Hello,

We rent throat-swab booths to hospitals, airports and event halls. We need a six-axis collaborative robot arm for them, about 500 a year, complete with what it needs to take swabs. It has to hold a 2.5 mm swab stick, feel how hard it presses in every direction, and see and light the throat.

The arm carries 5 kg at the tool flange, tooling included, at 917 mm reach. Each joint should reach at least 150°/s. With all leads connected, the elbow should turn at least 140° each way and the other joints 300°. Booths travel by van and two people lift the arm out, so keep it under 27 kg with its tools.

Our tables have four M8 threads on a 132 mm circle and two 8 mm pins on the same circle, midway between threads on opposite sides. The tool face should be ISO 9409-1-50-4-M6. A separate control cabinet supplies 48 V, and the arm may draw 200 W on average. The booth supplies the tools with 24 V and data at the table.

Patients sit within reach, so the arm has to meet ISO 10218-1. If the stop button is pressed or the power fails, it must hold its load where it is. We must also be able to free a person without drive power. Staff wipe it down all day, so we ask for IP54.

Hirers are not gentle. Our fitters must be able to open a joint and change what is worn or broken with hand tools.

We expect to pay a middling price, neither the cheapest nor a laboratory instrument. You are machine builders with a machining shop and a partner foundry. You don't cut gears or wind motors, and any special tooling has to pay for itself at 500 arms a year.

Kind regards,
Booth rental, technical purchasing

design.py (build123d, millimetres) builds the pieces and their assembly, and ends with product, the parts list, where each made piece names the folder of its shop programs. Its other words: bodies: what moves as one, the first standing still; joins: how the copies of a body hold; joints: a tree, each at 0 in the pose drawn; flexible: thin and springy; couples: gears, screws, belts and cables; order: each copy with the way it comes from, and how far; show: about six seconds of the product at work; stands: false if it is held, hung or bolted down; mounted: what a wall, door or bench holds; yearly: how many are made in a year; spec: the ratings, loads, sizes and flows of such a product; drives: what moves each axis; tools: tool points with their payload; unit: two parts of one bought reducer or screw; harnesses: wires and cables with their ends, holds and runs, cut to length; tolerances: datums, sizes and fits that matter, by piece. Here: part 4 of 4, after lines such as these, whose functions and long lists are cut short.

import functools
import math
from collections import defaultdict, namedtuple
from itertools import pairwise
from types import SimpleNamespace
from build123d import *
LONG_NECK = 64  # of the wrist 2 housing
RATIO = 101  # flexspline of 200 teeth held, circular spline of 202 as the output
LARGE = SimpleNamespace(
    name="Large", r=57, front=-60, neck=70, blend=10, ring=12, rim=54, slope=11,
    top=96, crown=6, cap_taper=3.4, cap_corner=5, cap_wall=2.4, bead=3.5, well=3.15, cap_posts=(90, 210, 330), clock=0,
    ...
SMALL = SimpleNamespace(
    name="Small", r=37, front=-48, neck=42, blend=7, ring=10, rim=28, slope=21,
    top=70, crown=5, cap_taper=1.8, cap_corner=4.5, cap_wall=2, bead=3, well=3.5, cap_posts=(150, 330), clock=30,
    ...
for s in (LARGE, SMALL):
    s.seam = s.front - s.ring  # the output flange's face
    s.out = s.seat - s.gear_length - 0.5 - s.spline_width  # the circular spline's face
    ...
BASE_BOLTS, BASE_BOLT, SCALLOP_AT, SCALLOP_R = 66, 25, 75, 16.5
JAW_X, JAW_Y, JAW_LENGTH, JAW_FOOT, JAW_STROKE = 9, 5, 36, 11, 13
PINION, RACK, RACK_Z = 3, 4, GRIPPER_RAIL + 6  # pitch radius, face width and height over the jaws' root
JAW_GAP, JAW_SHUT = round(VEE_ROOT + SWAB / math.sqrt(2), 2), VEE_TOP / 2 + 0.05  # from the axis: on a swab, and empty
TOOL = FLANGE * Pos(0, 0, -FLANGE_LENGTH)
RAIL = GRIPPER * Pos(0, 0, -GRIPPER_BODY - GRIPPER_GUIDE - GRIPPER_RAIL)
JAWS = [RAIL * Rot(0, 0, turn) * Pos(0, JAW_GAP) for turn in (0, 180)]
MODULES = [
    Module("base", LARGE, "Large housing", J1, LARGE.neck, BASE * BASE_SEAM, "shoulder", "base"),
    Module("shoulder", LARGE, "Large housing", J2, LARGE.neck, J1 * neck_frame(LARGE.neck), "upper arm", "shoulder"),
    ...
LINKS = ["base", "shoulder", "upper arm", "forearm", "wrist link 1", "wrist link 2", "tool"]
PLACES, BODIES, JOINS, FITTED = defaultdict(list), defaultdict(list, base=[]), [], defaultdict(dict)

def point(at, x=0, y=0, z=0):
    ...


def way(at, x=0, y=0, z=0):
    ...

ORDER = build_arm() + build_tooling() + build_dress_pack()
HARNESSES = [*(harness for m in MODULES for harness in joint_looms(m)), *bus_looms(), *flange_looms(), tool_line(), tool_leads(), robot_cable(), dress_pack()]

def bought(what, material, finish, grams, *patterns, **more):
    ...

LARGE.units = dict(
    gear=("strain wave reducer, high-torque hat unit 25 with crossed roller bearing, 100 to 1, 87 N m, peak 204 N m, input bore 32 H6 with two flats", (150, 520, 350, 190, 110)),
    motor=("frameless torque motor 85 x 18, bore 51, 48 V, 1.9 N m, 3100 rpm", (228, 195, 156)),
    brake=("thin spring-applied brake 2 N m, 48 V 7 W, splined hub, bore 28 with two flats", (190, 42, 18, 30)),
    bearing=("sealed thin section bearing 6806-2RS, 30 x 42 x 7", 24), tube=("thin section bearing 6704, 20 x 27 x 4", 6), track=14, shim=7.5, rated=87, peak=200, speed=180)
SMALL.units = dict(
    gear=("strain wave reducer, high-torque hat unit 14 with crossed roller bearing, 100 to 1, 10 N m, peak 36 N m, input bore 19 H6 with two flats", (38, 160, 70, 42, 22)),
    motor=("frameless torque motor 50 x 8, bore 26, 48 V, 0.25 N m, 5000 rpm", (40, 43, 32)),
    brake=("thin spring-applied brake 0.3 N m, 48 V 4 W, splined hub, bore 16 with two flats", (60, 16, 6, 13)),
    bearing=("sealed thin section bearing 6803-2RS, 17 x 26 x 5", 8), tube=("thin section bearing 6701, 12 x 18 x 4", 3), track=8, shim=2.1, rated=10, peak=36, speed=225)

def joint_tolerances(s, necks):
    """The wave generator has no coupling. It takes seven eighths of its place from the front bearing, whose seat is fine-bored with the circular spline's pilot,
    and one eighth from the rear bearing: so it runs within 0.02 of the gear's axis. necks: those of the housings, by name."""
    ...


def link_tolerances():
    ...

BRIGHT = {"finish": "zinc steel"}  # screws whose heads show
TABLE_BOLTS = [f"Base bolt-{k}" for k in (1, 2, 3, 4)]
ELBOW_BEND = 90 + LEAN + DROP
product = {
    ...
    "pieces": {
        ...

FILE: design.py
        **{name: {"bought": "ISO10642 " + name.split()[-1]} for name in PLACES if name.startswith("Seam screw")},
        **{name: {"bought": "ISO4026 " + name.split()[-1]} for name in PLACES if name.startswith("Set screw")},
        "Cover screw": {"bought": "ISO7380 M3x8"},
        "Retainer screw": {"bought": "ISO7380 M2.5x5"},
        "Bracket screw": {"bought": "ISO7380 M3x12", **BRIGHT},
        "Block screw": {"bought": "ISO7380 M3x16", **BRIGHT},
        "Adapter screw with thread lock": {"bought": "ISO7380 M6x12"},
        "Earth screw": {"bought": "ISO4762 M4x8"},
        "Earth washer": bought("toothed lock washer DIN 6797 A 4.3", "spring steel", "zinc steel", 0.1),
        "Base bolt": {"bought": f"ISO4762 M8x{BASE_BOLT}", **BRIGHT},
        "Seam dowel": {"bought": "ISO2338 3x8"},
        "Flange dowel": {"bought": "ISO2338 6x12"},
        "Sensor dowel": {"bought": "ISO2338 4x8"},
        "Tube dowel": {"bought": "ISO2338 3x6"},
    },
    "bodies": BODIES,
    "joins": JOINS,
    "joints": [
        *[{"name": m.name, "type": "hinge", "on": LINKS[k], "moves": LINKS[k + 1], "at": point(m.at, z=m.s.seat - m.s.gear_length / 2), "axis": way(m.at, z=1),
           "range": [-160 - ELBOW_BEND, 160 - ELBOW_BEND] if m.name == "elbow" else [-360, 360]} for k, m in enumerate(MODULES)],
        *[{"name": m.name + " rotor", "type": "hinge", "on": m.case, "moves": m.name + " rotor", "at": point(m.at), "axis": way(m.at, z=1)} for m in MODULES],
        *[{"name": name, "type": "slide", "on": "tool", "moves": body, "at": point(jaw), "axis": way(jaw, y=1), "range": [JAW_SHUT - JAW_GAP, JAW_SHUT + JAW_STROKE - JAW_GAP]}
          for name, body, jaw in zip(("grip", "second jaw"), ("jaw 1", "jaw 2"), JAWS)],
        {"name": "pinion", "type": "hinge", "on": "tool", "moves": "pinion", "at": point(RAIL, z=RACK_Z), "axis": way(RAIL, z=1)},
    ],
    "couples": [
        *[{"follows": m.name + " rotor", "drive": m.name, "ratio": RATIO if m.case == LINKS[k] else -RATIO, "unit": True,
           "between": FITTED[m.name]["wave generator"] + FITTED[m.name]["circular spline" if m.case == LINKS[k] else "flexspline"]} for k, m in enumerate(MODULES)],
        {"follows": "pinion", "drive": "grip", "ratio": round(math.degrees(1 / PINION), 4), "between": ["Gripper pinion-1", "Gripper jaw-1"], "unit": True},
        {"follows": "second jaw", "drive": "pinion", "ratio": round(math.radians(PINION), 5), "between": ["Gripper jaw-2", "Gripper pinion-1"], "unit": True},
    ],
    "drives": [
        *[{"joint": m.name, "by": FITTED[m.name]["motor stator"] + FITTED[m.name]["motor rotor"], "brake": True,
           **{key: m.s.units[key] for key in ("rated", "peak", "speed")}} for m in MODULES],
        {"joint": "grip", "by": ["Gripper body-1", "Gripper pinion-1"], "rated": 50, "peak": 50, "speed": 40},
    ],
    "tools": [{"on": "Tool flange-1", "at": point(TOOL), "payload_kg": 5}],  # the arm's rating, tooling included; the swab gripper itself holds about 1 kg
    "harnesses": HARNESSES,
    "tolerances": {**joint_tolerances(LARGE, {"Large housing": LARGE.neck}), **joint_tolerances(SMALL, {"Small housing": SMALL.neck, "Long-neck housing": LONG_NECK}), **link_tolerances()},
    "order": ORDER,  # all screws but the earth screw and the caps' get thread locker; the gears' are of class 12.9, M4 at 4 N m and M3 at 1.8
    "stands": False,
    "mounted": ["Base-1", *TABLE_BOLTS],
    "spec": {"grams": 24000, "volts": 48, "watts": 200, "ip": 54},  # 22 kg of arm, and an estimated 2 kg of tooling and clamps
    "show": [
        {"move": {"base": -80, "shoulder": 22, "elbow": 8, "wrist 1": 30, "grip": 11}, "seconds": 1.6},
        {"move": {"grip": 0}, "seconds": 0.4},
        {"move": {"base": 15, "shoulder": 5, "elbow": -35, "wrist 1": 55, "wrist 2": -35}, "seconds": 1.8},
        {"move": {"wrist 3": 120}, "seconds": 0.8},
        {"move": {"wrist 3": -40}, "seconds": 1},
        {"move": {"base": 0, "shoulder": 0, "elbow": 0, "wrist 1": 0, "wrist 2": 0, "wrist 3": 0}, "seconds": 1.2},
    ],
}
